We need a greeting robot for open days and trade fairs: a friendly blue figure with a screen for a face, on a radio-driven base. It should notice a visitor, recognise a face and say a few set phrases. Its driver sits out of sight, up to 500 m away, and steers by what the robot's own camera shows. We're a university automation group and will build two a year in our teaching workshop. The machines there are plain and students do most of the work, so they must also be able to open it and repair it at the stand.

It has to pass a 700 mm doorway and stay under 900 mm long and 1,450 mm tall. The middle of the face belongs between 1,000 and 1,250 mm up, for children and adults alike. Two people carry it up stairs, so 35 kg at most. Indoors it should do at least 0.4 m/s, turn on the spot, climb and hold on a 1:12 ramp, and cross 10 mm cable covers. It should run two hours on a charge, and our chargers are 12 V.

Children will be all over it. Expect a foot with 200 N on any ledge, 60 N pulling down on an arm, a 40 N shove on the face, a 30 N kick low on the side and a 40 N slap on the stop button. None of that may tip it or break it, and no finger may reach the running gear from the side. The stop button must halt it within 200 mm. It must also stop by itself if the radio drops, stay put while it's on the charger, and still roll by hand with a flat battery.

---

**What a shove asks of the floor**

The tall body sets the base. I budget 25 kg. A 40 N push just above the face's opening, 1,239 mm up, needs 40 × 1,239 / 245 = 202 mm from the mass centre to the edge of support, in every direction. The doorway caps the width at 700 mm, so I put the running gear 246 mm either side of the middle and the axles 514 mm apart. The battery and motors lie low between them.

Two driven wheels with castors would do on a flat floor. But a 50 mm castor meets a 10 mm cable cover at 53 degrees, and it shifts its support as it swivels. Four driven wheels avoid that, but need a chain from front to rear on each side. I let that chain be the tread. Each side has an 08B roller chain of 124 links round two 43-tooth sprockets. The axles are then 93 mm up, and the track meets the cover at 27 degrees. The price is steel on tiles: noise, possible marks, and a grip of only about 0.4. The halls have yet to allow that; otherwise the links need rubber pads.

**Turning and stopping**

The pieces add up to nearer 29 kg than 25, so I use 29 for the drive. In a turn on the spot the floor can hold back each track by at most its friction: 0.4 × 142 N × 0.087 m = 4.9 N m. The 1:12 ramp asks about 1 N m a side. I choose a 12 V, 60 W planetary gear motor for each side, giving 4 N m at 100 rpm, with a 12:20 chain to the rear axle. That gives 60 rpm and about 6 N m after losses. The driver's 15 A limit sets a peak of 12 N m.

A track sprocket straight on the gearbox would save that chain, but it would hang 73 mm outside the side plate on a 12 mm shaft. Instead, each sprocket has its own C45 stub shaft in two 6002 bearings. With a child's foot over one side and peak drive together, the 15 mm bearing seat sees about 26 N m, or 80 MPa. The gearbox carries only the short chain's pull: 12 N m / 30.4 mm = 394 N at peak, against its 400 N rating. That leaves no room for a stronger motor or an overtight chain. The maker must confirm both figures, 26 mm out on the shaft, or the current limit comes down.

A spring-applied brake on each rotor holds 0.12 × 50 = 6 N m at the track. One pull cable at the rear frees both brakes without current, and its switch keeps the drives off meanwhile. A jack screw slides each front bearing housing to tension its track, and the motor plates slide for the short chains.

**Frame, mast and ledges**

The frame is 20 × 20 × 1.2 mm aluminium tube, sawn, drilled in a jig and welded, with 3 mm laser-cut side plates. A tube runs under each long edge of the deck. The carriers hook their fingers round it through two holes in each side panel, and printed cups keep those fingers off the track.

The head could stand on the body, but then each shove would put 40 × 532 mm = 21 N m through glued joints at the narrow waist. Two tubes run up from the frame inside the body instead. At their upper fixing each sees at most 40 × 980 / 2 = 19.6 N m, about 50 MPa across the bolt holes. They are bolted, so they keep their temper. The shoulder rib lies 0.5 mm clear of them and steadies them once they bend. Free, they would bend at least 10 mm there, so a stiff body still takes up to 15 N m at the waist.

The deck is 1.5 mm aluminium with a 73 mm lip bent down in front. With 200 N in the middle of a 548 mm span, the lip alone sees about 20 MPa. Behind the deck, a hot-bent ABS hood with five cemented ribs covers the driven sprockets. Those sprockets have closed webs, because they pass fixed guard screws and a window there would shear a finger. The front ones have lightening windows.

**A body from flat sheet**

At two a year nothing earns a mould, so the body is flat 3 mm plywood, laser-cut and glued to 6 mm ribs and notched corner strips that set its shape. The glued panels are painted outside only, so that glue meets bare wood. The waist is narrow, and the arms span that hollow. They bow outward to 287 mm from the middle, inside the side panels at 297. Each arm is a clear PVC hose with a blue lamp in each end. Its sockets are printed in nylon powder, since the slanting bores would need support in filament. The smaller blocks, mounts and guards are filament prints.

The head is an ABS strip bent round two plywood frames, 518 mm wide and 140 mm deep. It holds a 15.4 inch display, a network camera with microphone, a face camera, an ultrasonic rangefinder and a single-board computer. The speaker is in the chest, behind three slots.

Shafts are turned in C45, hubs and bearing housings in 6061. Track sprockets are laser-cut from 6 mm 7075, relieved at the teeth and hard anodised. Motors, chains, bearings, battery, electronic modules and fasteners are bought.

**Power and leads**

I allow 50 W on average, so two hours take 100 Wh. An 18 Ah, 12 V lead battery holds 216 Wh, about 150 at this rate, and its weight is welcome low down. The stop button feeds the drive relay, the brakes and the motor drivers' enable. A lost radio signal cuts the same circuit, while the head stays on. The charging plug bridges a third pin that also holds the drives off.

Leads run in clips on the frame and in ties up one mast tube. The head, speaker, arms, deck lamps and chest back part at in-line plugs.

**Building and opening it**

Weld the frame, then fit bearings, motors, sprockets and chains from outside. Mast, electrics tray, front panel, hood and battery follow. The deck and then the body go down over the mast, and the head bolts on top. Backs and side panels close it. At the stand, six screws free the skirt's back for fuses and battery. With a side panel off, the track and motor chain can be tensioned.

**Check against the brief**

- Doorway, length, height: met. 604 × 772 × 1,298 mm over the screw heads, and about 3 mm longer with the brake release pulled.
- Face: met, middle of the screen at 1,131 mm.
- Mass: about 29 kg estimated against 35; over my own budget, to be weighed.
- Speed: met, 60 rpm × 546 mm = 0.55 m/s.
- Turning and ramp: met on torque up to a grip of 0.48; turning on carpet or on rubber pads, and grip on polished floors, to be tested.
- Cable covers: 34 mm of clearance under the body; the climb to be tested with the track guards on.
- Two hours: met on paper; the 50 W is to be measured.
- 500 m: the radio is rated for 600 m in the open; through walls it isn't shown, and may need a repeater. The picture depends on the hall's Wi-Fi, to be tested.
- Shove: met on paper for tipping; the head's joints and the waist are to be tested, the waist's glue worked out first. At 25 kg, with the mass centre estimated at 253 mm behind the front axle and 283 mm up, it tips at 50 N forward and 49 N sideways, or about 44 N sideways across the ramp. At the head's top edge, 1,298 mm up, that falls to 42 N, so the mass centre must be measured, and ballast added if needed.
- Foot: the deck's front lip holds 200 N on paper; the rest of the deck and the hood are to be tested. About 430 N on the deck's front edge, the weight of a 44 kg schoolchild, tips the robot, so nobody may stand there.
- Arm pull, side kick and button slap: to be tested. The side panel has 39 mm to bend before it meets the chain, and about 33 mm at the axles' end screws.
- Fingers: missed low down. Panels and cups shut the sides, but a hand can pass under the panels' edge, 70 mm up, and reach the track. In front, under the deck's lip, the tracks are open too. Before release, each track needs guards at its side, in front and behind whose lower edge rides on the floor and lifts over ramp and cable covers, since a fixed edge that clears a 10 mm cover lets a child's finger under. They are to be tried with a child's test finger. The model still lacks these guards.
- Stop in 200 mm: grip allows 38 mm of braking, 48 mm down the ramp, which leaves 0.28 s for relay, brakes and the rotors' inertia; to be tested.
- Radio loss, charger and hand rolling: provided for, to be tested on each robot.
- 12 V chargers: to be asked whether they suit lead, 14.4 V at up to 5 A; each needs the keyed plug.
- Plain workshop: not shown for laser cutting, powder printing and welding 1.2 mm tube; what it lacks must be ordered out.
- Noticing, recognising and greeting a visitor: sensor, cameras and speaker are there; to be tested with the software.

There are no wheel encoders, so the driver corrects any drift by eye.

design.py (build123d, millimetres) builds the pieces and their assembly, and ends with product, the parts list, where each made piece names the folder of its shop programs. Its other words: bodies: what moves as one, the first standing still; joins: how the copies of a body hold; joints: a tree, each at 0 in the pose drawn; couples: gears, screws, belts and cables; rolls: how it runs on the floor; cables: drawn only; order: each copy with the way it comes from, and how far; show: about six seconds of the product at work; along: threaded on before the wire is fixed; yearly: how many are made in a year; spec: the ratings, loads, sizes and flows of such a product; drives: what moves each axis. Part 1 of 4:

FILE: design.py
"""Greeting robot: a talking head with a screen face on a radio-driven vehicle with two chain tracks."""
import math

from build123d import *


SIDES = (-1, 1)  # left and right, as a visitor sees them
SKIN = 3
SHEET, FOLD_R = 2, 3  # ABS of the head's rim and the rear cover, and the inside radius of their hot bends
PLY = 6  # ribs, frames, display carrier and battery cradle
M3_CLEAR, M4_CLEAR, M5_CLEAR, M6_CLEAR = 3.4, 4.5, 5.5, 6.6
RIVET_NUT_HOLE, RIVET_NUT_HEAD = 7, 8  # M5, with a small countersunk head that lies flush
CLINCH_HOLE, PLATE_NUT_HOLE, STANDOFF_HOLE, STANDOFF_L = 5.4, 6.4, 4.2, 8  # clinch nuts M4 and M5
INSERT_HOLE, INSERT_L, INSERT_DEEP = 5, 8, 10  # heat-set inserts M4

# Tracks: 08B (428) roller chain on two sprockets a side
TRACK_CHAIN = dict(pitch=12.7, roller=8.51, inside=7.75, link=11.3, plate=1.55, pin=4.45, pin_l=17, high=11.8, waist=9.4)
TRACK_TEETH, TRACK_X, FRONT_Y = 43, 246, -36
TRACK_LINKS = 124  # the axles lie so far apart that a push of a fifth of its weight at the face doesn't tip the robot
TRACK_R = TRACK_CHAIN["pitch"] / 2 / math.sin(math.pi / TRACK_TEETH)
AXLE_Z = TRACK_R + TRACK_CHAIN["high"] / 2
REAR_Y = FRONT_Y + (TRACK_LINKS - TRACK_TEETH) / 2 * TRACK_CHAIN["pitch"]
SPROCKET_T, SPROCKET_OD = 6, 180
TOOTH_RELIEF, RELIEF_ANGLE = 1.6, 30  # ISO 606 side relief, which leads the chain in
WINDOW_R, WINDOW_W, WINDOW_SPAN = 54, 32, 20  # four lightening holes in the front sprockets
WEB_T, WEB_R = 2, (41, 75)  # the driven ones have a thin, closed web instead

# Hubs, stub shafts and bearing cartridges
AXLE_D, SEAT_D, BEARING_FIT = 20, 15, 0.01  # the bearings are pressed on 15 k6 and into 32 M7
HUB_D, HUB_L, HUB_FLANGE_D, HUB_FLANGE_T, HUB_PCD = 30, 22, 78, 6, 66
HUB_BOSS = HUB_L - HUB_FLANGE_T - SPROCKET_T  # inboard of the sprocket
HUB_X = TRACK_X - SPROCKET_T / 2 - HUB_BOSS
HUB_KEY, DRIVE_KEY = (5, 16, 3), (6, 20, 3.5)  # DIN 6885 A: width, length, depth in the shaft
HUB_KEYWAY, HUB_PLAY = 9.8, 0.02  # its floor from the axis; the shaft is so much under the bore
BEARING_D, BEARING_W, BEARING_RACE = 32, 9, 20.4  # 6002-2RS
SPACER_L, BUSH_EDGE, END_CAP_T = 20, 0.3, 3
INNER_SPACER, OUTER_SPACER = (19, 15.2, SPACER_L), (31.8, 28, SPACER_L)  # outside, bore and length
STACK = 2 * BEARING_W + SPACER_L
END_GAP, END_TAP, END_DRILL = 0.5, 17, 21  # the shaft ends short, so that its M6 end screws clamp
HOUSING_D, FLANGE_D, FLANGE_W, FLANGE_T, LIP_D, LIP_T = 40, 72, 44, 10, 28, 3  # the flange has two flats, and a jack screw bears on one
CLIP_GROOVE_D, CLIP_GROOVE_W, CLIP_T = 33.7, 1.3, 1.2  # DIN 472, 32 x 1.2
SHOULDER_OUT = 5  # the outer bearing's face, from the side plate
HOUSING_BOLTS, NUT_BAR = (30, 52), (42, 10, 6)  # along and up; the front bolts go into bars that slide with them
TRACK_TAKE_UP = 5  # the front housings slide so far each way
JACK_BLOCK, JACK_Y, JACK_L, JACK_BOLTS, JACK_OUT = (40, 14, 14), 11, 45, 26, 7.5

# Motors and their 06B chains, 30:1 and 12:20
DRIVE_CHAIN = dict(pitch=9.525, roller=6.35, inside=5.72, link=8.53, plate=1.04, pin=3.28, pin_l=13.5, high=8.2, waist=8.2)
MOTOR_TEETH, DRIVE_TEETH, DRIVE_LINKS, DRIVE_TOOTH_W = 12, 20, 42, 5.3
DRIVE_CENTRES, DRIVE_X = 123.1, 199
MOTOR_Y = REAR_Y - DRIVE_CENTRES
GEARBOX_D, GEARBOX_L, MOTOR_D, MOTOR_L, MOTOR_TAGS, BRAKE_D, BRAKE_L = 56, 50, 52, 92, (21.5, 7), 37, 25
LEVER_D, LEVER_L, LEVER_SWING = 5, 57, 6  # each brake's hand release: the cable lies so far from the motor's axis
MOTOR_BOSS, MOTOR_PCD, MOTOR_SHAFT_D, MOTOR_SHAFT_L, MOTOR_KEY, MOTOR_KEY_Z = 32, 44, 12, 32, (4, 20, 2.5), 18
MOTOR_HUB, DRIVE_HUB = (25, 22, 12, 5), (40, 28, 16, 6)  # diameter, length, place and size of the set screw
MOTOR_PLATE, MOTOR_PLATE_T = [(29, -28), (9, -44), (-10, -44), (-56, -23), (-56, -4), (-29, 51), (29, 51)], 5
MOTOR_CLAMPS = [(-44, -14), (-20, 42), (14, 42)]  # its screws lie between the track sprockets, where a straight driver reaches them
MOTOR_TRAVEL, MOTOR_SLACK = 8, 2  # it slides so far in all, and so far back from its place: 6 forward take up 12 of chain
GUARD_R, GUARD_DEEP, GUARD_WALL, GUARD_EAR = (30, 43), 55, 1.6, 5.5
GUARD_SPLIT, GUARD_GAP, CAP_DEEP = 29, 2.5, 51  # the part over the motor ends so far behind its shaft, and comes off with the track in place
GUARD_SCREWS = [(REAR_Y - 48, AXLE_Z + 43), (REAR_Y, AXLE_Z + 48)]
CAP_SCREWS = [(0, s * (GUARD_R[0] + 5)) for s in SIDES]

# Welded frame, tray and mast
TUBE, TUBE_WALL, PLATE_T, TRAY_T, VENT_D = 20, 1.2, 3, 2, 3
FRAME_X, FRAME_Y0, FRAME_Y1, FRAME_Y2, FRAME_Z = 170, -109, 416, 530, 40  # the outer faces of the front, rear and tail posts
RAIL_X, PLATE_X = FRAME_X - TUBE / 2, FRAME_X + PLATE_T
PLATE_LAND, PLATE_TOP = 6, 150  # the land is left for the welds
PLATE_WINDOWS_Y, PLATE_WINDOW_Z = [(34, 132), (168, 284)], (66, 132)
MAST_X, MAST_Y, MAST_TOP, MAST_TIP = 60, 50, 1225, (8, 20)  # the tip: width and height
SLEEVE_D, SLEEVE_WALL, SLEEVE_HOLE, SLEEVE_L = 8, 1, 8.2, TUBE - TUBE_WALL
TRAY_Y, TRAY_SCREWS_Y, HEM_SCREWS_Y = (80, 335), (95, 230, 320), (30, 320)
FRONT_SCREWS_Z, REAR_SCREW_Z = (208, 236), 220
SHOULDER_X = PLATE_X + SHOULDER_OUT

# Base electrics on the tray
BATTERY, BATTERY_PLAY, BATTERY_Y, BATTERY_LUG = (181, 77, 167), 3, 277, (78, -28)
STRAP_W, STRAP_T, STRAP_R, STRAP_X, STRAP_FOOT, STRAP_SCREW_X, PAD_T, PAD_GAP = 25, 3, 5, 94, 23, 107, 8, 5.4
BATTERY_FUSE, FUSE_FOOT, LUG_BOLT_Z, LUG_T = (18, 22, 14), (18, 14, 13), -6, 2
RING_T, RING_SLEEVE, RING_WIRE_Z = 1, (8.3, 21.8), 2.8  # the minus lead's ring terminal
BOARD, BOARD_HOLES, BOARD_AT, PCB_T = (160, 74), [(x, s * 32) for x in (-75, 0, 75) for s in SIDES], (0, 160), 1.6
PLUGS = dict(supply=(-62, -29), head=(-46, -29), stop=(-30, -29), link=(-14, -29), relay=(13, -27), lamps=(27, -29), sensor=(40, -29), radio=(57, -29),
             left_driver=(-58, 30), left_arm=(-38, 30), left_brake=(-12, 30), right_brake=(12, 30), rear_sensor=(25, 30), right_arm=(38, 30), right_driver=(58, 30),
             release=(-24, 30), charger=(66, -18))
DRIVER, DRIVER_HOLES, DRIVER_AT = (56, 50), (48, 42), (114, 162)
FUSE_AT, RELAY_AT, BUS_AT, EARTH_AT = (-92, 103), (0, 103), (92, 103), (141, 126)
FUSE_EARS, RELAY_EARS, BUS_EARS, EAR_T = 80, 44, 80, 4
RECEIVER, RECEIVER_Z = (40, 18, 12), 520  # in the torso, above the metal
GROMMET_AT, GROMMET_HOLE = (0, 228), 12
CLIPS_X, CLIPS_Y = 95, (210, 340)  # the looms rise behind the mast's crossbar and run back along the upper rails, clear of the battery's way out
BATTERY_CLIP_Y, MOTOR_CLIP_Y, PLATE_CLIPS_Z = 150, 298, 130  # the battery's and the motors' leads are held on the side plates
POST_CLIP_Z = 175  # the hood's leads are held on the rear posts, above the turning shafts
SMALL_PLUG, BACK_PLUG, NECK_PLUG = (24, 8, 6), (36, 10, 10), (36, 20, 12)  # in-line plugs, mated
ARM_PLUG_Y, SPEAKER_PLUG_Y, DECK_PLUG_AT, BACK_PLUG_AT = 142, 90, (-40, -135), (-85, 880)

# The rear cover is a hood from cheek to cheek, over both tracks and their driven sprockets
HOOD_Z, HOOD_SLOPE, TAIL_Y, HOOD_ENDS_Z = 200, 54, 587, (238, 34)  # its top, the fall at 45 degrees, its back, and both edges
HOOD_BLOCK, HOOD_RIB_H, HOOD_RIB_PITCH = (16, 16, 18), 20, 105
HOOD_BLOCKS_AT = [(500, HOOD_Z - SHEET - HOOD_BLOCK[0] / 2), (TAIL_Y - SHEET - HOOD_BLOCK[0] / 2, 60)]
MAIN_SWITCH_X, SOCKET_X, REAR_SENSOR_Z, HOOD_VENTS_Z = -120, 120, 125, 82
ROCKER_HOLE, SOCKET_HOLE, SOCKET_FLANGE, SOCKET_SCREWS = (19.2, 12.9), 24, (26, 31, 2), (9.5, 12)  # the charging socket is an XLR of size D
PULL_HOLE, PULL_L, PULL_STROKE = 12.2, 50, 12  # the pull that frees both brakes

# Deck, cheeks and white panels
DECK_X, DECK_Y0, DECK_Y1, DECK_Z = 294, -179, 436, 270
DECK_T, DECK_R, DECK_K = 1.5, 2, 0.43  # aluminium sheet, whose lips stiffen its ends
LIP_L, LIP_LEAN, LAMP_DOWN, LAMPS_X, LAMP_HOLE = 74, 10, 36, (-245, -88, 88, 245), 16.2
REAR_LIP_L, DECK_WINDOW = 30, (202, 48, 30, 360)  # under the torso: x, width and both ends
HATCH_X, HATCH_Y = 140, (82, 372)  # the battery lifts out here
CHEEK_TOP, CHEEK_FOOT, CHEEK_R = [(-180, 271), (140, 297), (448, 294)], [(310, 70), (-145, 70)], 120
CHEEK_TAIL, TAIL_R = [(TAIL_Y + 4, 155), (TAIL_Y + 4, HOOD_ENDS_Z[1]), (370, HOOD_ENDS_Z[1])], 15  # it shuts the hood's end
WHITE_X, WHITE_Z = 214, (42, 265)
FRAME_TOP = DECK_Z - DECK_T
RAIL_Z = FRAME_TOP - TUBE / 2
EDGE_X, EDGE_Y = DECK_X - TUBE / 2, (-163, 428)  # a rail lies under each edge of the deck, and the robot is carried by these
DECK_SCREW_Y = -82
DECK_SCREWS_Y = (DECK_SCREW_Y, sum(EDGE_Y) - DECK_SCREW_Y)
CHEEK_SCREWS_Y = [sum(EDGE_Y) / 2 + k * 270 for k in (-1, 0, 1)]
GRIPS_Y, GRIP, GRIP_Z, GRIP_R = (70, 325), (100, 36), 213, 6  # two hand holes in each cheek, under the rail
CUP_DEEP, CUP_WALL, CUP_EAR = 42, 1.5, 12
STAY_AT, STAY_FLANGE, STAY_HOLE = (150, 122), 4, 8  # each cheek is also screwed to a stay

# Torso: half widths and heights of hem, waist and shoulder tips
NECK_Z, NECK_GAP = 969, 1.5  # the mast carries the head, clear of the shoulders
HEM, WAIST, TIP = (244, DECK_Z), (98, 707), (247, NECK_Z - SKIN)
CHEST_DEEP, FLARE = 195, 25.5  # the skirt's back flares by this angle
SKIRT_LEAN = math.degrees(math.atan2(HEM[0] - WAIST[0], WAIST[1] - HEM[1]))
CHEST_LEAN = math.degrees(math.atan2(TIP[0] - WAIST[0], TIP[1] - WAIST[1]))
HEART_DIP, HEART_CREST, HEART_R, HEART_POINT, HEART_DEEP, HEART_T = 861, (48, 869.5), 40, 722, 6, 2
SENSOR_Z, SENSOR_HOLE = 399, 12.2
SLOTS_Z, SLOTS_L, SLOT_PITCH, SLOT_W = 917, (178, 170, 152), 16.5, 9  # three slots in the chest, from the lowest up
RIBS_Z = dict(hem=DECK_Z, skirt=480, waist=680, top=TIP[1] - PLY)
RIB_BAND, STRIP_W, STRIP_LAND, SLOT_PLAY = 24, 20, 10, 0.2  # the ribs lie in notches of two corner strips
BLOCK, BLOCK_HOLE_Z, TONGUE = (20, 20, 16), 10, (14, 6, 5)  # screw blocks for the backs; a tongue (place, width, height) sets each in its rib
BLOCKS_X = dict(hem=190, skirt=125, waist=68, top=170)
CLEAT, CLEAT_L, CREASE_UP, SEAM = 12, 50, 22, 0.1  # the waist's cleats and blocks reach so far up the chest
DOUBLER, STOP_Z, STOP_HOLE = (70, 712, 957), 905, 22.3  # behind the stop button: width, foot and top
STOP_NUT_ROOM = 32  # the button takes a panel of 1 to 5, so its nut passes the doubler and clamps the skin
SPEAKER_W, SPEAKER_CUT, SPEAKER_HOLES, SPEAKER_FLANGE = 66, 61, 53, 2  # it speaks through the slots
BAFFLE_T, BAFFLE_DEEP, SLIT_W, SLIT_PITCH = 1.6, 10, 2.8, 4

# Arms: a hose bowed between a shoulder box and a hand pocket
ARM_Y, HOSE_D, HOSE_BORE, HOSE_R, HOSE_APEX = 100, 30, 25, 720, (272, 615)
HOSE_UP, HOSE_DOWN, HOSE_END = 19.5, -16.5, 28
WEDGE_W, WEDGE_WALL, WEDGE_SCREWS = 110, 2, 96
BOX = dict(edge=(WAIST, TIP), root=(835, 953), corner=(256, 861), hose=HOSE_UP, screw_z=885, lead_z=904)
POCKET = dict(edge=(HEM, WAIST), root=(304, 441), corner=(268, 387), hose=HOSE_DOWN, screw_z=384, lead_z=360)
PLUG_L, PLUG_RIM, PLUG_BORE, LED_Z, LEAD_HOLE, HOSE_PLAY = 21, 2, 12, 17, 14, 0.3
PIN_D, PIN_L, PIN_PILOT, PIN_Z, PIN_SEAT = 4.2, 45, 3.3, 10, 23  # a screw goes across socket, hose and plug, from inside the wedge

# Head: corners of its right half, from the neck up
HEAD = [(160, NECK_Z + NECK_GAP), (259, 1074), (259, 1197), (164, 1298)]
HEAD_DEEP = 140
FACE_DIP, FACE_CREST, FACE_R, FACE_CHIN, FACE_CHIN_R = 1199, (73, 1224), 75, 1038, 95
SONAR_Z, SONAR_PITCH, SONAR_HOLE = 1265, 26, 16.5  # HC-SR04 transducers
LENS_X, LENS_Z, LENS_RING = 210, 1133, 19
HEAD_SWITCH_AT, KNOB_AT, KNOB_HOLE = (110, 105), (85, 90), 7.2  # along the lower left edge, and deep
SONAR_SCREWS, SONAR_BLOCK, CAMERA_SCREWS, CAMERA_BLOCK = (20.5, 8), (50, 24, 8), (13, 13), (34, 34, 14)
MIKE_D, MIKE_Y, SOUND_WAY = 4, -11.5, (3, 8.4)  # the microphone hears through a groove beside the lens: its width and reach
DISPLAY, DISPLAY_Z, VESA, DISPLAY_SOCKETS = (356, 232, 24), 1131, 75, (20, -72)  # 15.4 inch, VESA 75
GASKET_T, GASKET_GAP = 3, 2
CARRIER, CARRIER_Y, POSTS, POST_D, CARRIER_BOLTS = (410, 184), MAST_Y - TUBE / 2, (390, 124), 14, 150
SUNK_HEAD, SUNK_BELOW = 9, 0.1  # the posts' countersunk screws
COMPUTER_AT, COMPUTER_HOLES, CONVERTER_AT, CONVERTER_HOLES = (122, 1135), (58, 49), (-128, 1172), 58
STRIP_AT, STRIP_EARS, PILLAR_L = (-128, 1105), 80, 10  # terminal strip and board pillars
FRAME_W, BACK_EAR = 9, 12  # a flat frame lies in each end of the rim


# ---------------------------------------------------------------- helpers

def sin(angle):
    return math.sin(math.radians(angle))


def cos(angle):
    return math.cos(math.radians(angle))


def tan(angle):
    return math.tan(math.radians(angle))


UP = (Align.CENTER, Align.CENTER, Align.MIN)
DOWN = (Align.CENTER, Align.CENTER, Align.MAX)


def at(point, z, x=None):
    return Plane(point, x_dir=x, z_dir=z).location


def both_halves(half):
    """A symmetric outline from its right half."""
    return [*half, *[(-x, z) for x, z in reversed(half)]]


def grid(pitches, centre=(0, 0)):
    return [(centre[0] + i * pitches[0] / 2, centre[1] + j * pitches[1] / 2) for i in SIDES for j in SIDES]


def pair(pitch, centre):
    return [(centre[0] + s * pitch / 2, centre[1]) for s in SIDES]


def diagonal(corner):
    return [(s * corner[0], s * corner[1]) for s in SIDES]


def on_edge(side, edge, along, y=0, out=0):
    """A place on a flank of the body: z points out of it and x up its slope."""
    (x0, z0), (x1, z1) = edge
    way = Vector(side * (x1 - x0), 0, z1 - z0).normalized()
    normal = Vector(side * way.Z, 0, -side * way.X)
    return at(Vector(side * x0, y, z0) + way * along + normal * out, normal, way)


def up_to(edge, z):
    """How far along a flank the height z lies."""
    return math.dist(*edge) * (z - edge[0][1]) / (edge[1][1] - edge[0][1])


def inside_x(z):
    """Half the width inside the torso."""
    lean = SKIRT_LEAN if z < WAIST[1] else CHEST_LEAN
    return WAIST[0] + abs(z - WAIST[1]) * tan(lean) - SKIN / cos(lean)


def inside_y(z):
    """Depth to the inside of the torso's back."""
    return CHEST_DEEP + (WAIST[1] - z) * tan(FLARE) - SKIN / cos(FLARE) if z < WAIST[1] else CHEST_DEEP - SKIN


def hose_end(angle, further=0):
    """Where the right hose ends in its socket: z points along the hose, out of the socket."""
    inward = math.copysign(1, angle) * Vector(-sin(angle), 0, cos(angle))
    mouth = Vector(HOSE_APEX[0] - HOSE_R * (1 - cos(angle)), 0, HOSE_APEX[1] + HOSE_R * sin(angle))
    return at(mouth + inward * (HOSE_END + further), -inward, (0, 1, 0))


def hose_pin(angle):
    """Under the head of the screw that crosses that end: z points toward the torso."""
    toward = Vector(-cos(angle), 0, -sin(angle))
    return at(hose_end(angle, -PIN_Z).position + toward * PIN_SEAT, toward, (0, 1, 0))


def allowance(angle, thick=SHEET, radius=FOLD_R, k=0.5):
    return math.radians(abs(angle)) * (radius + k * thick)


def fold(blank, bends, thick=SHEET, radius=FOLD_R, k=0.5):
    """Folds a flat blank along lines across x, given as (x, angle); the leg at x = 0 stays flat."""
    face, far, solids = blank.face(), 3000, []

    def between(a, b):
        return face & Face.make_rect(abs(b - a), far, Plane(((a + b) / 2, 0, 0)))

    ends = []
    for way in SIDES:
        lines = sorted((b for b in bends if b[0] * way > 0), key=lambda b: abs(b[0]))
        starts = [x - way * allowance(angle, thick, radius, k) / 2 for x, angle in lines] + [way * far]
        ends.append(starts[0])
        place = Location()
        for (x, angle), start, stop in zip(lines, starts, starts[1:]):
            after = 2 * x - start
            across = between(start, after).bounding_box()
            section = Face.make_rect(across.size.Y, thick, Plane.YZ).moved(Location((start, across.center().Y, thick / 2)))
            pivot = Vector(start, 0, thick + radius if angle > 0 else -radius)
            solids.append(Solid.revolve(section, abs(angle), Axis(pivot, (0, -way * angle, 0))).moved(place))
            place *= Pos(pivot) * Rot(0, -way * angle, 0) * Pos(-pivot) * Pos(start - after, 0, 0)
            solids.append(Solid.extrude(between(after, stop).face(), (0, 0, thick)).moved(place))
    return Solid.extrude(between(*ends).face(), (0, 0, thick)).fuse(*solids, tol=1e-4).clean()


def lobes(dip, crest, radius):
    """From the dip in the middle, over the right lobe and down to its widest point."""
    slope = 2 * math.degrees(math.atan2(crest[1] - dip, crest[0]))
    turn = (crest[0] - radius * sin(slope), crest[1] - radius * (1 - cos(slope)))
    with BuildLine() as line:
        hollow = TangentArc((0, dip), turn, tangent=(1, 0))
        TangentArc(turn, (crest[0] + radius, crest[1] - radius), tangent=hollow % 1)
    return line.line


# ---------------------------------------------------------------- frame and mast

RAIL_L, POST_L, CROSSBAR_L = TAIL_Y - SHEET - STAY_FLANGE - FRAME_Y0, FRAME_TOP - FRAME_Z - 2 * TUBE, 2 * (FRAME_X - TUBE)
OUTRIGGER_L, STAY_L = 2 * (DECK_X - TUBE), DECK_X - PLATE_X - STAY_FLANGE
MAST_BOLTS_Z = (FRAME_Z + TUBE / 2, RAIL_Z)
HEAD_BOLTS_Z = [DISPLAY_Z + s * CARRIER_BOLTS / 2 for s in SIDES]
WALLS = [(1, 0, 0), (-1, 0, 0), (0, 1, 0)]
TUBES = {  # length, and holes: place, then the diameter in each of these walls
    "lower_rail": (RAIL_L, [(y - FRAME_Y0, RIVET_NUT_HOLE) for y in TRAY_SCREWS_Y]),
    "upper_rail": (FRAME_Y1 - FRAME_Y0 - 2 * TUBE, [(y - FRAME_Y0 - TUBE, RIVET_NUT_HOLE) for y in HEM_SCREWS_Y]),
    "front_post": (POST_L, [(z - FRAME_Z - TUBE, RIVET_NUT_HOLE) for z in FRONT_SCREWS_Z]),
    "rear_post": (POST_L, [(REAR_SCREW_Z - FRAME_Z - TUBE, RIVET_NUT_HOLE)]),
    "tail_post": (HOOD_Z - SHEET - FRAME_Z - TUBE, []),
    "end_crossbar": (CROSSBAR_L, [(CROSSBAR_L / 2, VENT_D)]),
    "mast_crossbar": (CROSSBAR_L, [(CROSSBAR_L / 2 + s * MAST_X, SLEEVE_HOLE, M5_CLEAR) for s in SIDES]),
    "outrigger": (OUTRIGGER_L, [(OUTRIGGER_L / 2, VENT_D)]),
    "deck_rail": (EDGE_Y[1] - EDGE_Y[0], [(y - EDGE_Y[0], RIVET_NUT_HOLE) for y in CHEEK_SCREWS_Y] + [(y - EDGE_Y[0], 0, 0, RIVET_NUT_HOLE) for y in DECK_SCREWS_Y]),
    "cheek_stay": (STAY_L, []),
    "mast": (MAST_TOP - FRAME_Z, [(z - FRAME_Z, M5_CLEAR, SLEEVE_HOLE) for z in MAST_BOLTS_Z] + [(z - FRAME_Z, SLEEVE_HOLE, M5_CLEAR) for z in HEAD_BOLTS_Z]),
}


def square_tube(length, holes):
    with BuildPart() as tube:
        with BuildSketch():
            Rectangle(TUBE, TUBE)
            Rectangle(TUBE - 2 * TUBE_WALL, TUBE - 2 * TUBE_WALL, mode=Mode.SUBTRACT)
        extrude(amount=length)
        for z, *sizes in holes:
            for wall, d in zip(WALLS, sizes):
                with Locations(at(Vector(wall) * TUBE / 2 + (0, 0, z), wall)):
                    if d == RIVET_NUT_HOLE:
                        CounterSinkHole(d / 2, RIVET_NUT_HEAD / 2, TUBE / 2, 90)
                    elif d:
                        Hole(d / 2, TUBE / 2)
    return tube.part


def make_crush_sleeve():
    # It carries a bolt's clamping force across the inside of a tube
    with BuildPart() as sleeve:
        Cylinder(SLEEVE_D / 2, SLEEVE_L, align=UP)
        Hole(SLEEVE_D / 2 - SLEEVE_WALL)
    return sleeve.part


def make_lower_rail():
    return square_tube(*TUBES["lower_rail"])


def make_upper_rail():
    return square_tube(*TUBES["upper_rail"])


def make_front_post():
    return square_tube(*TUBES["front_post"])


def make_rear_post():
    return square_tube(*TUBES["rear_post"])


def make_tail_post():
    # It stiffens the side plate behind the driven axle, and the hood lies on it
    return square_tube(*TUBES["tail_post"])


def make_end_crossbar():
    return square_tube(*TUBES["end_crossbar"])


def make_mast_crossbar():
    return square_tube(*TUBES["mast_crossbar"])


def make_outrigger():
    return square_tube(*TUBES["outrigger"])


def make_deck_rail():
    return square_tube(*TUBES["deck_rail"])


def make_cheek_stay():
    return square_tube(*TUBES["cheek_stay"])


def make_mast():
    return square_tube(*TUBES["mast"])


def make_mast_cap():
    # It leads the upright into the deck and the shoulder rib
    plug = TUBE - 2 * TUBE_WALL - 0.3
    with BuildPart() as cap:
        Box(plug, plug, 12, align=DOWN)
        chamfer(cap.edges().group_by(Axis.Z)[0], 1)
        with BuildSketch():
            Rectangle(TUBE, TUBE)
        with BuildSketch(Plane.XY.offset(MAST_TIP[1])):
            Rectangle(MAST_TIP[0], MAST_TIP[0])
        loft()
    return cap.part


MOTOR_SCREWS = grid([MOTOR_PCD * cos(45)] * 2)
MOTOR_SHIFT = MOTOR_TRAVEL / 2 - MOTOR_SLACK  # from the motor's place to the middle of its travel
CLAMP_SCREWS = [(MOTOR_Y + y, AXLE_Z + z) for y, z in MOTOR_CLAMPS]
PLATE_NUTS = grid(HOUSING_BOLTS, (REAR_Y, AXLE_Z)) + CLAMP_SCREWS
JACK_SCREWS = [(JACK_Y, AXLE_Z + s * JACK_BOLTS / 2) for s in SIDES]


def make_side_plate():
    foot = FRAME_Z + PLATE_LAND
    with BuildPart() as plate:
        with BuildSketch():
            with Locations((FRAME_Y0 + PLATE_LAND, foot)):  # it laps the three posts and the lower rail
                RectangleRounded(FRAME_Y2 - FRAME_Y0 - 2 * PLATE_LAND, PLATE_TOP - foot, 3, align=Align.MIN)
            with Locations((FRONT_Y, AXLE_Z)):  # the front housing slides to tension the track
                SlotCenterToCenter(2 * TRACK_TAKE_UP, HOUSING_D + 0.3, mode=Mode.SUBTRACT)
                with GridLocations(*HOUSING_BOLTS, 2, 2):
                    SlotCenterToCenter(2 * TRACK_TAKE_UP, M5_CLEAR, mode=Mode.SUBTRACT)
            with Locations((REAR_Y, AXLE_Z)):
                Circle(HOUSING_D / 2 + 0.15, mode=Mode.SUBTRACT)
            with Locations((MOTOR_Y - MOTOR_SHIFT, AXLE_Z)):  # the motor goes in from outside, and slides to tension its chain
                SlotCenterToCenter(MOTOR_TRAVEL, GEARBOX_D + 1, mode=Mode.SUBTRACT)
            for spots, d in ((JACK_SCREWS, M5_CLEAR), (GUARD_SCREWS, CLINCH_HOLE), (PLATE_NUTS, PLATE_NUT_HOLE)):
                with Locations(*spots):
                    Circle(d / 2, mode=Mode.SUBTRACT)
            for start, end in PLATE_WINDOWS_Y:
                with Locations((start, PLATE_WINDOW_Z[0])):
                    RectangleRounded(end - start, PLATE_WINDOW_Z[1] - PLATE_WINDOW_Z[0], 15, align=Align.MIN, mode=Mode.SUBTRACT)
        extrude(amount=PLATE_T)
    return plate.part


STANDOFFS = [*[(BOARD_AT[0] + x, BOARD_AT[1] + y) for x, y in BOARD_HOLES], *[p for s in SIDES for p in grid(DRIVER_HOLES, (s * DRIVER_AT[0], DRIVER_AT[1]))]]
STRAP_SCREWS = pair(2 * STRAP_SCREW_X, (0, BATTERY_Y))
EAR_SCREWS = [*pair(FUSE_EARS, FUSE_AT), *pair(RELAY_EARS, RELAY_AT), *pair(BUS_EARS, BUS_AT)]
TRAY_NUTS = [*STRAP_SCREWS, *EAR_SCREWS, EARTH_AT]
TRAY_SCREWS = [(s * RAIL_X, y) for s in SIDES for y in TRAY_SCREWS_Y]


def make_tray():
    with BuildPart() as tray:
        with BuildSketch():
            with Locations((0, sum(TRAY_Y) / 2)):
                RectangleRounded(2 * FRAME_X - 1, TRAY_Y[1] - TRAY_Y[0], 6)
            for spots, d in ((TRAY_SCREWS, M6_CLEAR), (STANDOFFS, STANDOFF_HOLE), (TRAY_NUTS, CLINCH_HOLE)):
                with Locations(*spots):
                    Circle(d / 2, mode=Mode.SUBTRACT)
            with Locations(*pair(BATTERY[0] / 2, (0, BATTERY_Y))):  # the battery covers these
                RectangleRounded(62, 50, 10, mode=Mode.SUBTRACT)
        extrude(amount=TRAY_T)
    return tray.part


def make_battery_cradle():
    # It takes the largest battery of this size, 183 x 78; the strap's pad holds a smaller one still
    with BuildPart() as cradle:
        with BuildSketch():
            RectangleRounded(2 * (STRAP_X + STRAP_FOOT + 6), BATTERY[1] + BATTERY_PLAY + 2 * PLY, 6)
            Rectangle(BATTERY[0] + BATTERY_PLAY, BATTERY[1] + BATTERY_PLAY, mode=Mode.SUBTRACT)
            with GridLocations(2 * STRAP_SCREW_X, 0, 2, 1):
                Circle(M4_CLEAR / 2, mode=Mode.SUBTRACT)
        extrude(amount=PLY)
    return cradle.part


STRAP_DROP = BATTERY[2] + PAD_GAP - PLY  # from its top to its feet
STRAP_PATH = both_halves([(STRAP_X + STRAP_FOOT, -STRAP_DROP), (STRAP_X, -STRAP_DROP), (STRAP_X, 0)])  # the flat bar's middle


def make_battery_strap():
    with BuildPart() as strap:
        with BuildLine(Plane.XZ) as path:
            FilletPolyline(*STRAP_PATH, radius=STRAP_R)
        with BuildSketch(Plane(path.wire() @ 0, Vector(0, 0, 1), path.wire() % 0)):
            Rectangle(STRAP_T, STRAP_W)
        sweep(path=path.wire())
        with GridLocations(2 * STRAP_SCREW_X, 0, 2, 1):
            Hole(M5_CLEAR / 2, 2 * STRAP_DROP)
    return strap.part


def make_battery_pad():
    with BuildPart() as pad:
        with BuildSketch():
            RectangleRounded(120, STRAP_W, 2)
        extrude(amount=PAD_T)
    return pad.part


# ---------------------------------------------------------------- running gear

SHAFT_SHOULDER = HUB_X - SHOULDER_X
SHAFT_ENDS = (END_GAP - STACK, SHAFT_SHOULDER + HUB_L - END_GAP)
HUB_KEY_Z = SHAFT_SHOULDER + HUB_L / 2
DRIVE_KEY_Z = DRIVE_X - DRIVE_TOOTH_W / 2 + DRIVE_HUB[1] / 2 - SHOULDER_X
IDLER_KEYWAYS = [(SEAT_D, HUB_KEY_Z, HUB_KEY)]
DRIVE_KEYWAYS = [*IDLER_KEYWAYS, (AXLE_D, DRIVE_KEY_Z, DRIVE_KEY)]
CHAMFER = 0.5


def stub_shaft(keyways):
    with BuildPart() as shaft:
        Cylinder(AXLE_D / 2, SHAFT_SHOULDER, align=UP)
        chamfer(shaft.edges().filter_by(GeomType.CIRCLE), CHAMFER)
        Cylinder((SEAT_D + BEARING_FIT) / 2, -SHAFT_ENDS[0], align=DOWN)
        Cylinder((SEAT_D - HUB_PLAY) / 2, SHAFT_ENDS[1], align=UP)
        ends = shaft.edges().filter_by(GeomType.CIRCLE).group_by(Axis.Z)
        chamfer(ends[0] + ends[-1], CHAMFER)
        with Locations(at((0, 0, SHAFT_ENDS[0]), (0, 0, -1)), at((0, 0, SHAFT_ENDS[1]), (0, 0, 1))):
            Cylinder(3, END_TAP, align=DOWN, mode=Mode.SUBTRACT)  # M6
            Cylinder(2.5, END_DRILL, align=DOWN, mode=Mode.SUBTRACT)
        for d, z, (width, length, deep) in keyways:
            with BuildSketch(Plane((d / 2 - deep, 0, z), (0, 0, 1), (1, 0, 0))):
                SlotOverall(length, width)
            extrude(amount=deep, mode=Mode.SUBTRACT)
    return shaft.part


def make_idler_shaft():
    return stub_shaft(IDLER_KEYWAYS)


def make_drive_shaft():
    return stub_shaft(DRIVE_KEYWAYS)


SEAT_FLOOR = SHOULDER_OUT - STACK
HOUSING_END = SEAT_FLOOR - LIP_T


def make_bearing_housing():
    # The bearings lie between the lip and a circlip
    r, c = (BEARING_D - BEARING_FIT) / 2, CHAMFER
    with BuildPart() as housing:
        with BuildSketch(Plane.XZ):
            Polygon((LIP_D / 2, HOUSING_END), (HOUSING_D / 2 - 1, HOUSING_END), (HOUSING_D / 2, HOUSING_END + 1), (HOUSING_D / 2, 0),
                    (FLANGE_D / 2, 0), (FLANGE_D / 2, FLANGE_T - c), (FLANGE_D / 2 - c, FLANGE_T), (r + c, FLANGE_T), (r, FLANGE_T - c),
                    (r, SEAT_FLOOR), (LIP_D / 2, SEAT_FLOOR), align=None)
        revolve(axis=Axis.Z)
        Box(2 * FLANGE_D, FLANGE_W, 2 * FLANGE_D, mode=Mode.INTERSECT)
        with Locations((0, 0, SHOULDER_OUT)):
            Cylinder(CLIP_GROOVE_D / 2, CLIP_GROOVE_W, align=UP, mode=Mode.SUBTRACT)
        with GridLocations(*reversed(HOUSING_BOLTS), 2, 2):
            Hole(M5_CLEAR / 2)
    return housing.part


def make_nut_bar():
    # Behind the side plate's slots, so that a front housing is undone from outside
    with BuildPart() as bar:
        Box(*NUT_BAR, align=UP)
        with GridLocations(HOUSING_BOLTS[0], 0, 2, 1):
            Hole(2.5)  # M5
    return bar.part


def bush(outside, bore, length):
    with BuildPart() as ring:
        Cylinder(outside / 2, length, align=UP)
        Hole(bore / 2)
        chamfer(ring.edges().filter_by(GeomType.CIRCLE), BUSH_EDGE)
    return ring.part


def make_inner_spacer():
    return bush(*INNER_SPACER)


def make_outer_spacer():
    return bush(*OUTER_SPACER)


def make_hub():
    r, c = HUB_D / 2, CHAMFER
    with BuildPart() as hub:
        with BuildSketch(Plane.XZ):
            Polygon((SEAT_D / 2 + c, 0), (r - c, 0), (r, c), (r, HUB_L - HUB_FLANGE_T), (HUB_FLANGE_D / 2, HUB_L - HUB_FLANGE_T),
                    (HUB_FLANGE_D / 2, HUB_L - c), (HUB_FLANGE_D / 2 - c, HUB_L), (SEAT_D / 2, HUB_L), (SEAT_D / 2, c), align=None)
        revolve(axis=Axis.Z)
        with PolarLocations(HUB_PCD / 2, 4):
            Hole(2.5)  # M5
        Box(HUB_KEYWAY, HUB_KEY[0], HUB_L, align=(Align.MIN, Align.CENTER, Align.MIN), mode=Mode.SUBTRACT)
    return hub.part


def toothed(chain, teeth, outside):
    """A sprocket's outline to ISO 606, with a tooth gap on +x."""
    p = chain["pitch"] / 2 / sin(180 / teeth)
    seat, flank, span = 0.505 * chain["roller"] + 0.05, 0.12 * chain["roller"] * (teeth + 2), 70 - 45 / teeth
    heel = Vector(p - seat * cos(span), seat * sin(span))
    centre = Vector(p - (seat + flank) * cos(span), (seat + flank) * sin(span))
    far, r = centre.length, outside / 2
    turn = math.degrees(math.atan2(centre.Y, centre.X) - math.acos((far ** 2 + r ** 2 - flank ** 2) / (2 * far * r)))
    with BuildSketch() as outline:
        with BuildLine():
            for k in range(teeth):
                a, b = k * 360 / teeth, (k + 1) * 360 / teeth
                rise, fall = heel.rotate(Axis.Z, a), Vector(heel.X, -heel.Y).rotate(Axis.Z, b)
                tips = [Vector(r, 0).rotate(Axis.Z, t) for t in (a + turn, b - turn)]
                ThreePointArc(Vector(heel.X, -heel.Y).rotate(Axis.Z, a), Vector(p - seat, 0).rotate(Axis.Z, a), rise)
                RadiusArc(rise, tips[0], -flank)
                Line(*tips)
                RadiusArc(tips[1], fall, -flank)
        make_face()
    return outline.sketch


def sprocket_blank(closed):
    with BuildSketch() as blank:
        add(toothed(TRACK_CHAIN, TRACK_TEETH, SPROCKET_OD))
        Circle(HUB_D / 2 + 0.15, mode=Mode.SUBTRACT)
        with PolarLocations(HUB_PCD / 2, 4):
            Circle(M5_CLEAR / 2, mode=Mode.SUBTRACT)
        if not closed:
            with PolarLocations(0, 4, 45):
                SlotArc(Edge.make_circle(WINDOW_R, start_angle=-WINDOW_SPAN / 2, end_angle=WINDOW_SPAN / 2), WINDOW_W, mode=Mode.SUBTRACT)
    return blank.sketch


def flat_sprocket(closed):
    start, beyond, deep = SPROCKET_OD / 2 - TOOTH_RELIEF / tan(RELIEF_ANGLE), SPROCKET_OD / 2 + 1, TOOTH_RELIEF + tan(RELIEF_ANGLE)
    with BuildPart() as sprocket:
        extrude(sprocket_blank(closed), SPROCKET_T)
        with BuildSketch(Plane.XZ):
            Polygon((start, 0), (beyond, 0), (beyond, deep), align=None)
            Polygon((start, SPROCKET_T), (beyond, SPROCKET_T - deep), (beyond, SPROCKET_T), align=None)
            if closed:
                with Locations(*[(sum(WEB_R) / 2, z) for z in (0, SPROCKET_T)]):
                    Rectangle(WEB_R[1] - WEB_R[0], SPROCKET_T - WEB_T)
        revolve(axis=Axis.Z, mode=Mode.SUBTRACT)
    return sprocket.part


def make_track_sprocket():
    return flat_sprocket(closed=False)


def make_rear_track_sprocket():
    # It passes the chain guard's screws, so it has no window that would shear a finger
    return flat_sprocket(closed=True)


def make_jack_block():
    # Its screw pushes the front housing forward
    with BuildPart() as block:
        Box(*JACK_BLOCK, align=UP)
        chamfer(block.edges().filter_by(Axis.Z), 1)
        with GridLocations(JACK_BOLTS, 0, 2, 1):
            Hole(2.5)  # M5
        with Locations(at((0, 0, JACK_OUT), (0, 1, 0))):
            Hole(3)  # M6
    return block.part


def motor_plate_blank():
    with BuildSketch() as blank:
        Polygon(*reversed(MOTOR_PLATE), align=None)
        fillet(blank.vertices(), 5)
        Circle(MOTOR_BOSS / 2 + 0.15, mode=Mode.SUBTRACT)
        with Locations(*[(y + MOTOR_SHIFT, z) for y, z in MOTOR_CLAMPS]):
            SlotCenterToCenter(MOTOR_TRAVEL, M5_CLEAR, mode=Mode.SUBTRACT)
    return blank.sketch


def make_motor_plate():
    # It carries the motor, and is clamped on the side plate
    with BuildPart() as plate:
        extrude(motor_plate_blank(), MOTOR_PLATE_T)
        with Locations(*MOTOR_SCREWS):
            Hole(M5_CLEAR / 2)
        with Locations(*CAP_SCREWS):
            Hole(2)  # M4
    return plate.part


def make_end_cap():
    # It clamps a hub or the bearings' inner rings on the shaft
    with BuildPart() as cap:
        with BuildSketch():
            Circle(AXLE_D / 2)
            Circle(M6_CLEAR / 2, mode=Mode.SUBTRACT)
        extrude(amount=END_CAP_T)
    return cap.part


def guard_outline(grow):
    """Round the motor's shaft at the origin and the drive shaft on +x."""
    (r1, r2), x = (r + grow for r in GUARD_R), DRIVE_CENTRES
    lean = math.degrees(math.asin((r2 - r1) / DRIVE_CENTRES))
    a, b = (-r1 * sin(lean), r1 * cos(lean)), (x - r2 * sin(lean), r2 * cos(lean))
    with BuildSketch() as shape:
        with BuildLine():
            ThreePointArc(a, (-r1, 0), (a[0], -a[1]))
            Line((a[0], -a[1]), (b[0], -b[1]))
            ThreePointArc((b[0], -b[1]), (x + r2, 0), b)
            Line(b, a)
        make_face()
    return shape.sketch


def guard_shell(deep, screws, cut, keep):
    """One end of the guard; its closed face lies on z = 0."""
    with BuildPart() as guard:
        with BuildSketch():
            add(guard_outline(GUARD_WALL))
            with Locations(*screws):
                Circle(GUARD_EAR)
            with Locations((DRIVE_CENTRES, 0)):
                Circle(AXLE_D / 2 + 2, mode=Mode.SUBTRACT)
        extrude(amount=deep)
        with BuildSketch(Plane.XY.offset(GUARD_WALL)):
            add(guard_outline(0))
        extrude(amount=deep, mode=Mode.SUBTRACT)
        with Locations(*screws):
            Hole(M4_CLEAR / 2)
        split(bisect_by=Plane.YZ.offset(cut), keep=keep)
    return guard.part


def make_motor_guard():
    return guard_shell(CAP_DEEP, CAP_SCREWS, GUARD_SPLIT, Keep.BOTTOM)


def chain_guard(side):
    return guard_shell(GUARD_DEEP, [(y - MOTOR_Y, -side * (z - AXLE_Z)) for y, z in GUARD_SCREWS], GUARD_SPLIT + GUARD_GAP, Keep.TOP)


def make_left_chain_guard():
    return chain_guard(-1)


def make_right_chain_guard():
    return chain_guard(1)


# ---------------------------------------------------------------- deck

HEM_SCREWS = [(s * RAIL_X, y) for s in SIDES for y in HEM_SCREWS_Y]
DECK_SCREWS = [(s * EDGE_X, y) for s in SIDES for y in DECK_SCREWS_Y]


def deck_blank():
    """x runs from the front lip to the rear one."""
    angle = 90 + LIP_LEAN
    setback, bend = (DECK_R + DECK_T) * tan(angle / 2), allowance(angle, DECK_T, DECK_R, DECK_K)
    front, rear = DECK_Y0 + setback - bend, DECK_Y1 - setback + bend  # where the lips begin
    ends, (window_x, window_w, *window_y) = (front + setback - LIP_L, rear - setback + REAR_LIP_L), DECK_WINDOW
    with BuildSketch() as blank:
        with Locations((sum(ends) / 2, 0)):
            RectangleRounded(ends[1] - ends[0], 2 * DECK_X, 2)
        with Locations(*[(front + setback - LAMP_DOWN, x) for x in LAMPS_X]):
            Circle(LAMP_HOLE / 2, mode=Mode.SUBTRACT)
        with Locations((sum(HATCH_Y) / 2, 0)):  # under the torso, and wider than the hem rib, whose edge guards the cables
            RectangleRounded(HATCH_Y[1] - HATCH_Y[0] + 4, 2 * HATCH_X + 4, 20, mode=Mode.SUBTRACT)
        with Locations(*[(sum(window_y) / 2, s * window_x) for s in SIDES]):
            RectangleRounded(window_y[1] - window_y[0], window_w, 20, mode=Mode.SUBTRACT)
        with Locations(*[(MAST_Y, s * MAST_X) for s in SIDES]):
            RectangleRounded(TUBE + 8, TUBE + 8, 3, mode=Mode.SUBTRACT)
        with Locations(*[(y, x) for x, y in HEM_SCREWS + DECK_SCREWS]):
            Circle(M6_CLEAR / 2, mode=Mode.SUBTRACT)
    return blank.sketch, [(front + bend / 2, -angle), (rear - bend / 2, -angle)]


def make_deck():
    with BuildPart() as deck:
        add(fold(*deck_blank(), DECK_T, DECK_R, DECK_K))
    return deck.part


def make_cheek():
    with BuildPart() as cheek:
        with BuildSketch() as flat:
            with BuildLine():
                ThreePointArc(*CHEEK_TOP)
                Polyline(CHEEK_TOP[-1], *CHEEK_TAIL, *CHEEK_FOOT, CHEEK_TOP[0])
            make_face()
            for corners, radius in ((CHEEK_FOOT, CHEEK_R), (CHEEK_TAIL[::2], TAIL_R), ([*CHEEK_TOP[::2], CHEEK_TAIL[1]], 2)):
                fillet([flat.vertices().sort_by_distance((*corner, 0))[0] for corner in corners], radius)
            for spots, d in (([(y, RAIL_Z) for y in CHEEK_SCREWS_Y], M6_CLEAR), ([STAY_AT], STAY_HOLE), (HOOD_BLOCKS_AT, M5_CLEAR)):
                with Locations(*spots):
                    Circle(d / 2, mode=Mode.SUBTRACT)
            with Locations(*[(y, GRIP_Z + GRIP[1] / 2) for y in GRIPS_Y]):
                RectangleRounded(*GRIP, GRIP_R, mode=Mode.SUBTRACT)
        extrude(amount=SKIN)
    return cheek.part


def make_grip_cup():
    # It lies behind a hand hole, on its sill: the fingers hook round the deck rail, and can't reach the track
    wide, rail, behind = GRIP[0], RAIL_Z - TUBE / 2 - GRIP_Z - 0.5, (Align.CENTER, Align.MIN, Align.MIN)
    with BuildPart() as cup:
        Box(wide + 2 * CUP_WALL, CUP_DEEP + CUP_WALL, rail + TUBE, align=behind)
        Box(wide + 2 * CUP_EAR, CUP_WALL, rail, align=behind)
        with Locations((0, 0, CUP_WALL)):
            Box(wide, CUP_DEEP, rail + TUBE, align=behind, mode=Mode.SUBTRACT)
        with Locations((0, 0, rail)):
            Box(2 * wide, TUBE + 0.5, TUBE, align=behind, mode=Mode.SUBTRACT)
        with Locations((0, -SKIN, 0)):
            Box(wide - 2 * GRIP_R, SKIN, CUP_WALL, align=behind)
    return cup.part


FRONT_SCREWS = [(s * RAIL_X, z) for s in SIDES for z in FRONT_SCREWS_Z]


def make_front_cover():
    with BuildPart() as cover:
        with BuildSketch():
            with Locations((0, sum(WHITE_Z) / 2)):
                RectangleRounded(2 * WHITE_X, WHITE_Z[1] - WHITE_Z[0], 1)
            with Locations(*FRONT_SCREWS):
                Circle(M6_CLEAR / 2, mode=Mode.SUBTRACT)
            with Locations(GROMMET_AT):  # behind the lip
                Circle(GROMMET_HOLE / 2, mode=Mode.SUBTRACT)
        extrude(amount=SKIN)
    return cover.part

def hood_blank():
    """x runs back from the driven axle, and y to the left: the flange on the rear posts, the top, the slope and the back."""
    square, slant = ((FOLD_R + SHEET) * tan(angle / 2) for angle in (90, 45))  # the bends' setbacks
    top = (FRAME_Y1 + square - REAR_Y, TAIL_Y - HOOD_SLOPE - slant - REAR_Y)
    half_slope = HOOD_SLOPE / cos(45) / 2 - slant
    slope = top[1] + allowance(45) + half_slope
    flange = top[0] - allowance(90) + HOOD_Z - SHEET + square  # less a height, these give its place on the flange and on the back
    back = slope + half_slope + allowance(45) + HOOD_Z - HOOD_SLOPE - slant
    ends = (flange - HOOD_ENDS_Z[0], back - HOOD_ENDS_Z[1])
    with BuildSketch() as blank:
        with Locations((sum(ends) / 2, 0)):
            RectangleRounded(ends[1] - ends[0], 2 * DECK_X, 2)
        for spots, d in (([(flange - REAR_SCREW_Z, s * RAIL_X) for s in SIDES], STAY_HOLE), ([(back - FRAME_Z - TUBE / 2, s * RAIL_X) for s in SIDES], STAY_HOLE),
                         ([(back - REAR_SENSOR_Z, 0)], SENSOR_HOLE), ([(slope, 0)], PULL_HOLE), ([(slope, -SOCKET_X)], SOCKET_HOLE),
                         ([(slope + down, -SOCKET_X - x) for x, down in diagonal(SOCKET_SCREWS)], 3.2)):
            with Locations(*spots):
                Circle(d / 2, mode=Mode.SUBTRACT)
        with Locations((slope, -MAIN_SWITCH_X)):
            Rectangle(*ROCKER_HOLE, rotation=90, mode=Mode.SUBTRACT)
        with Locations((back - HOOD_VENTS_Z, 0)):
            with GridLocations(0, 16, 1, 15):
                SlotOverall(50, 5, mode=Mode.SUBTRACT)
    return blank.sketch, [(top[0] - allowance(90) / 2, 90), *[(slope + s * (half_slope + allowance(45) / 2), -45) for s in SIDES]]


def make_rear_cover():
    with BuildPart() as cover:
        add(fold(*hood_blank()))
    return cover.part


def make_hood_rib():
    # It is cemented under the hood's top, from bend to bend, where a child may step
    start, end, top = FRAME_Y1 + FOLD_R + SHEET, TAIL_Y - HOOD_SLOPE - FOLD_R, HOOD_Z - SHEET
    with BuildPart() as rib:
        with BuildSketch() as flat:
            Polygon((start, top), (start + HOOD_RIB_H / 2, top - HOOD_RIB_H), (end - HOOD_RIB_H / 2, top - HOOD_RIB_H), (end, top), align=None)
            fillet(flat.vertices().group_by(Axis.Y)[0], 5)
        extrude(amount=SHEET)
    return rib.part


def make_hood_block():
    # It is cemented into the hood, flush with its end, and takes a screw of the cheek
    with BuildPart() as block:
        Box(*HOOD_BLOCK, align=DOWN)
        chamfer(block.edges().filter_by(Axis.Z), 1)
        Hole(INSERT_HOLE / 2, INSERT_DEEP)
    return block.part


# ---------------------------------------------------------------- torso

def heart():
    widest = (HEART_CREST[0] + HEART_R, HEART_CREST[1] - HEART_R)
    with BuildSketch() as shape:
        with BuildLine():
            add(lobes(HEART_DIP, HEART_CREST, HEART_R))
            TangentArc(widest, (0, HEART_POINT), tangent=(0, -1))
            mirror(about=Plane.YZ)
        make_face()
    return shape.sketch


def make_torso_front():
    with BuildPart() as front:
        with BuildSketch() as flat:
            Polygon(*both_halves([HEM, WAIST, TIP]), align=None)
            fillet(flat.vertices(), 1)
            add(heart(), mode=Mode.SUBTRACT)
            with Locations((0, SENSOR_Z)):
                Circle(SENSOR_HOLE / 2, mode=Mode.SUBTRACT)
            for row, length in enumerate(SLOTS_L, -1):
                with Locations((0, SLOTS_Z + row * SLOT_PITCH)):
                    SlotOverall(length, SLOT_W, mode=Mode.SUBTRACT)
        extrude(amount=SKIN)
    return front.part


SPEAKER_SCREWS = grid([SPEAKER_HOLES] * 2)


def make_speaker_baffle():
    """Its face, on z = 0, shows pale in the chest's slots and backs the webs between them; it is slit where the cone lies behind a slot."""
    with BuildSketch() as seat:
        Circle(SPEAKER_W / 2)
        with Locations(*SPEAKER_SCREWS):
            Circle(5.5)
    with BuildPart() as baffle:
        with BuildSketch():
            RectangleRounded(SLOTS_L[0] + 10, 2 * SLOT_PITCH + SLOT_W + 10, 5)
        extrude(amount=BAFFLE_T)
        extrude(seat.sketch, BAFFLE_DEEP)
        with Locations((0, 0, BAFFLE_DEEP)):
            Hole(SPEAKER_CUT / 2, BAFFLE_DEEP - BAFFLE_T)
            with Locations(*SPEAKER_SCREWS):
                Hole(1.15, BAFFLE_DEEP - BAFFLE_T)
        with BuildSketch():
            for row, count in enumerate((11, 15, 11), -1):
                with Locations((0, row * SLOT_PITCH)):
                    with GridLocations(SLIT_PITCH, 0, count, 1):
                        Rectangle(SLIT_W, SLOT_W)
        extrude(amount=BAFFLE_T, mode=Mode.SUBTRACT)
    return baffle.part


def make_heart_frame():
    with BuildPart() as frame:
        with BuildSketch():
            add(offset(heart(), 10, mode=Mode.PRIVATE))
            add(heart(), mode=Mode.SUBTRACT)
        extrude(amount=HEART_DEEP)
    return frame.part


def make_heart():
    with BuildPart() as pane:
        with BuildSketch():
            offset(heart(), 10)
        extrude(amount=HEART_T)
    return pane.part


CREASE_Z = (WAIST[1] - SKIN * sin(SKIRT_LEAN) - SEAM, WAIST[1] + SKIN * sin(CHEST_LEAN) + SEAM)  # where the sides' inner faces end at the waist


def rib_x(z):
    """Half the width of the rib that lies at that height."""
    return min(inside_x(z), inside_x(z + PLY)) - SLOT_PLAY


def make_corner_strip():
    # It lies behind the front's edge; the sides are glued against it, and its notches place the ribs
    edge = [(inside_x(z), z) for z in (HEM[1], *CREASE_Z, TIP[1])]
    with BuildPart() as strip:
        with BuildSketch():
            Polygon(*edge, *[(x - STRIP_W, z) for x, z in reversed(edge)], align=None)
            with Locations(*[(rib_x(z) - STRIP_LAND, z + PLY / 2) for z in RIBS_Z.values()]):
                Rectangle(STRIP_W, PLY + SLOT_PLAY, align=(Align.MAX, Align.CENTER), mode=Mode.SUBTRACT)
        extrude(amount=PLY)
    return strip.part


def side_panel(wedge, start, end, deep):
    """x runs up the flank, and y is the depth, given for both ends."""
    with BuildPart() as panel:
        with BuildSketch():
            Polygon((start, SKIN), (end, SKIN), (end, deep[1] - 0.3), (start, deep[0] - 0.3), align=None)
            with Locations(*[(up_to(wedge["edge"], wedge["screw_z"]), ARM_Y + s * WEDGE_SCREWS / 2) for s in SIDES]):  # under the box or the pocket
                Circle(M4_CLEAR / 2, mode=Mode.SUBTRACT)
            with Locations((up_to(wedge["edge"], wedge["lead_z"]), ARM_Y)):
                Circle(LEAD_HOLE / 2, mode=Mode.SUBTRACT)
        extrude(amount=SKIN)
    return panel.part


def make_skirt_side():
    return side_panel(POCKET, SKIN * tan(SKIRT_LEAN), math.dist(HEM, WAIST) - SEAM, (inside_y(HEM[1] + 1), inside_y(WAIST[1] - SEAM)))


def make_chest_side():
    return side_panel(BOX, SEAM, math.dist(WAIST, TIP) - SKIN * tan(CHEST_LEAN), [inside_y(TIP[1])] * 2)


WAIST_FOOT, WAIST_TOP = RIBS_Z["waist"] + PLY, WAIST[1] + CREASE_UP  # of the cleats and blocks on the waist rib
CHEST_SCREW_Z = WAIST_TOP - BLOCK_HOLE_Z


def make_skirt_back():
    # It comes off alone, for the battery and the fuses; y runs down from the waist
    def down(z):
        return (WAIST[1] - z) / cos(FLARE)

    rise = PLY + BLOCK_HOLE_Z + SKIN * sin(FLARE)
    with BuildPart() as back:
        with BuildSketch():
            Polygon(*both_halves([(WAIST[0], 0.5), (HEM[0], down(HEM[1] + 2))]), align=None)
            with Locations(*[(s * BLOCKS_X[row], down(RIBS_Z[row] + rise)) for row in ("hem", "skirt", "waist") for s in SIDES]):
                Circle(M5_CLEAR / 2, mode=Mode.SUBTRACT)
        extrude(amount=SKIN)
    return back.part


def make_chest_back():
    with BuildPart() as back:
        with BuildSketch():
            Polygon(*both_halves([WAIST, (TIP[0], TIP[1] - 0.5)]), align=None)
            with Locations((0, STOP_Z)):
                Circle(STOP_HOLE / 2, mode=Mode.SUBTRACT)
            with Locations(*pair(2 * BLOCKS_X["waist"], (0, CHEST_SCREW_Z)), *pair(2 * BLOCKS_X["top"], (0, RIBS_Z["top"] - BLOCK_HOLE_Z))):
                Circle(M5_CLEAR / 2, mode=Mode.SUBTRACT)
        extrude(amount=SKIN)
    return back.part


def make_back_doubler():
    # It carries a slap on the stop button to the shoulder rib and the waist
    wide, foot, top = DOUBLER
    with BuildPart() as doubler:
        with BuildSketch():
            with Locations((0, (foot + top) / 2)):
                RectangleRounded(wide, top - foot, 5)
            with Locations((0, STOP_Z)):
                Circle(STOP_NUT_ROOM / 2, mode=Mode.SUBTRACT)
        extrude(amount=SKIN)
    return doubler.part


def mast_holes():
    """Ways for the uprights, with a notch for the loom and its plug behind the left one."""
    with BuildSketch() as holes:
        with Locations(*pair(2 * MAST_X, (0, MAST_Y))):
            Rectangle(TUBE + 1, TUBE + 1)
        with Locations((-MAST_X, MAST_Y)):
            RectangleRounded(16, TUBE / 2 + 24, 3, align=(Align.CENTER, Align.MIN))
    return holes.sketch


def make_shoulder_top():
    with BuildPart() as top:
        with BuildSketch():
            with Locations((0, CHEST_DEEP / 2)):
                RectangleRounded(2 * TIP[0], CHEST_DEEP, 2)
            add(mast_holes(), mode=Mode.SUBTRACT)  # under the head
        extrude(amount=SKIN)
    return top.part


def rib_blank(row):
    """With a corner cut out for each strip, and a slot for each block's tongue."""
    z = RIBS_Z[row]
    half, back = rib_x(z), inside_y(z + PLY)
    with BuildSketch() as blank:
        with Locations((0, SKIN)):
            RectangleRounded(2 * half, back - 0.5 - SKIN, 1, align=(Align.CENTER, Align.MIN))
        with Locations(*pair(2 * half - SLOT_PLAY, (0, SKIN))):
            Rectangle(2 * STRIP_LAND, 2 * PLY + SLOT_PLAY, mode=Mode.SUBTRACT)
        with Locations(*pair(2 * BLOCKS_X[row], (0, back - TONGUE[0]))):
            Rectangle(BLOCK[0] + 2 * SLOT_PLAY, TONGUE[1] + 2 * SLOT_PLAY, mode=Mode.SUBTRACT)
    return blank.sketch


def open_rib(row, band):
    """A ring that passes the uprights freely."""
    z = RIBS_Z[row]
    with BuildPart() as rib:
        with BuildSketch():
            add(rib_blank(row))
            with Locations((0, SKIN + RIB_BAND)):
                RectangleRounded(2 * (rib_x(z) - band), inside_y(z + PLY) - SKIN - 2 * RIB_BAND, 8, align=(Align.CENTER, Align.MIN), mode=Mode.SUBTRACT)
        extrude(amount=PLY)
    return rib.part


def make_hem_rib():
    window_x, window_w, *window_y = DECK_WINDOW
    with BuildPart() as rib:
        with BuildSketch():
            add(rib_blank("hem"))
            with Locations((0, SKIN + RIB_BAND)):
                RectangleRounded(2 * HATCH_X, HATCH_Y[1] - SKIN - RIB_BAND, 20, align=(Align.CENTER, Align.MIN), mode=Mode.SUBTRACT)
            with Locations(*pair(2 * window_x - 10, (0, sum(window_y) / 2))):
                RectangleRounded(window_w, window_y[1] - window_y[0], 20, mode=Mode.SUBTRACT)
            with Locations(*HEM_SCREWS):
                Circle(M6_CLEAR / 2, mode=Mode.SUBTRACT)
        extrude(amount=PLY)
    return rib.part


def make_skirt_rib():
    return open_rib("skirt", RIB_BAND)


def make_waist_rib():
    return open_rib("waist", 18)


def make_shoulder_rib():
    with BuildPart() as rib:
        with BuildSketch():
            add(rib_blank("top"))
            add(mast_holes(), mode=Mode.SUBTRACT)
            with Locations(*pair(304, (0, 95))):
                RectangleRounded(132, 146, 15, mode=Mode.SUBTRACT)
            with Locations((0, 133)):
                RectangleRounded(148, 74, 15, mode=Mode.SUBTRACT)
        extrude(amount=PLY)
    return rib.part


def leaning_block(length, deep, face, holes=()):
    """It stands on z = 0; its face rises from the origin through these points (y, z), as the panels that it meets do. One with screw holes has a tongue."""
    with BuildPart() as block:
        with BuildSketch(Plane.YZ) as section:
            Polygon((0, 0), *face, (-deep, face[-1][1]), (-deep, 0), align=None)
            levels = section.vertices().group_by(Axis.Y)
            chamfer([level.sort_by(Axis.X)[-1] for level in (levels[0], levels[-1])], 1.2)
            if holes:
                with Locations((-TONGUE[0], 0)):
                    Rectangle(*TONGUE[1:], align=(Align.CENTER, Align.MAX))
        extrude(amount=length / 2, both=True)
        if holes:
            with Locations(*holes):
                Hole(INSERT_HOLE / 2, INSERT_DEEP)
    return block.part


def leaning(high, lean):
    return [(-high * tan(lean), high)]


def creased(inside, heights):
    """Up from the waist rib along the inside of the skirt, and on along the chest."""
    return [(inside(z) - inside(WAIST_FOOT), z - WAIST_FOOT) for z in (*heights, WAIST_TOP)]


def block_hole(lean):
    return at((0, -BLOCK_HOLE_Z * tan(lean), BLOCK_HOLE_Z), (0, cos(lean), sin(lean)))


CHEST_HOLE = at((0, inside_y(CHEST_SCREW_Z) - inside_y(WAIST_FOOT), CHEST_SCREW_Z - WAIST_FOOT), (0, 1, 0))


def make_square_block():
    return leaning_block(*BLOCK[:2], leaning(BLOCK[2], 0), [block_hole(0)])


def make_slanted_block():
    return leaning_block(*BLOCK[:2], leaning(BLOCK[2], FLARE), [block_hole(FLARE)])


def make_waist_block():
    return leaning_block(BLOCK[0], RIB_BAND, creased(inside_y, [WAIST[1] - SKIN * tan(FLARE / 2)]), [block_hole(FLARE), CHEST_HOLE])


def make_skirt_cleat():
    return leaning_block(CLEAT_L, CLEAT, leaning(CLEAT, SKIRT_LEAN))


def make_waist_cleat():
    return leaning_block(CLEAT_L, CLEAT + 2, creased(inside_x, CREASE_Z))
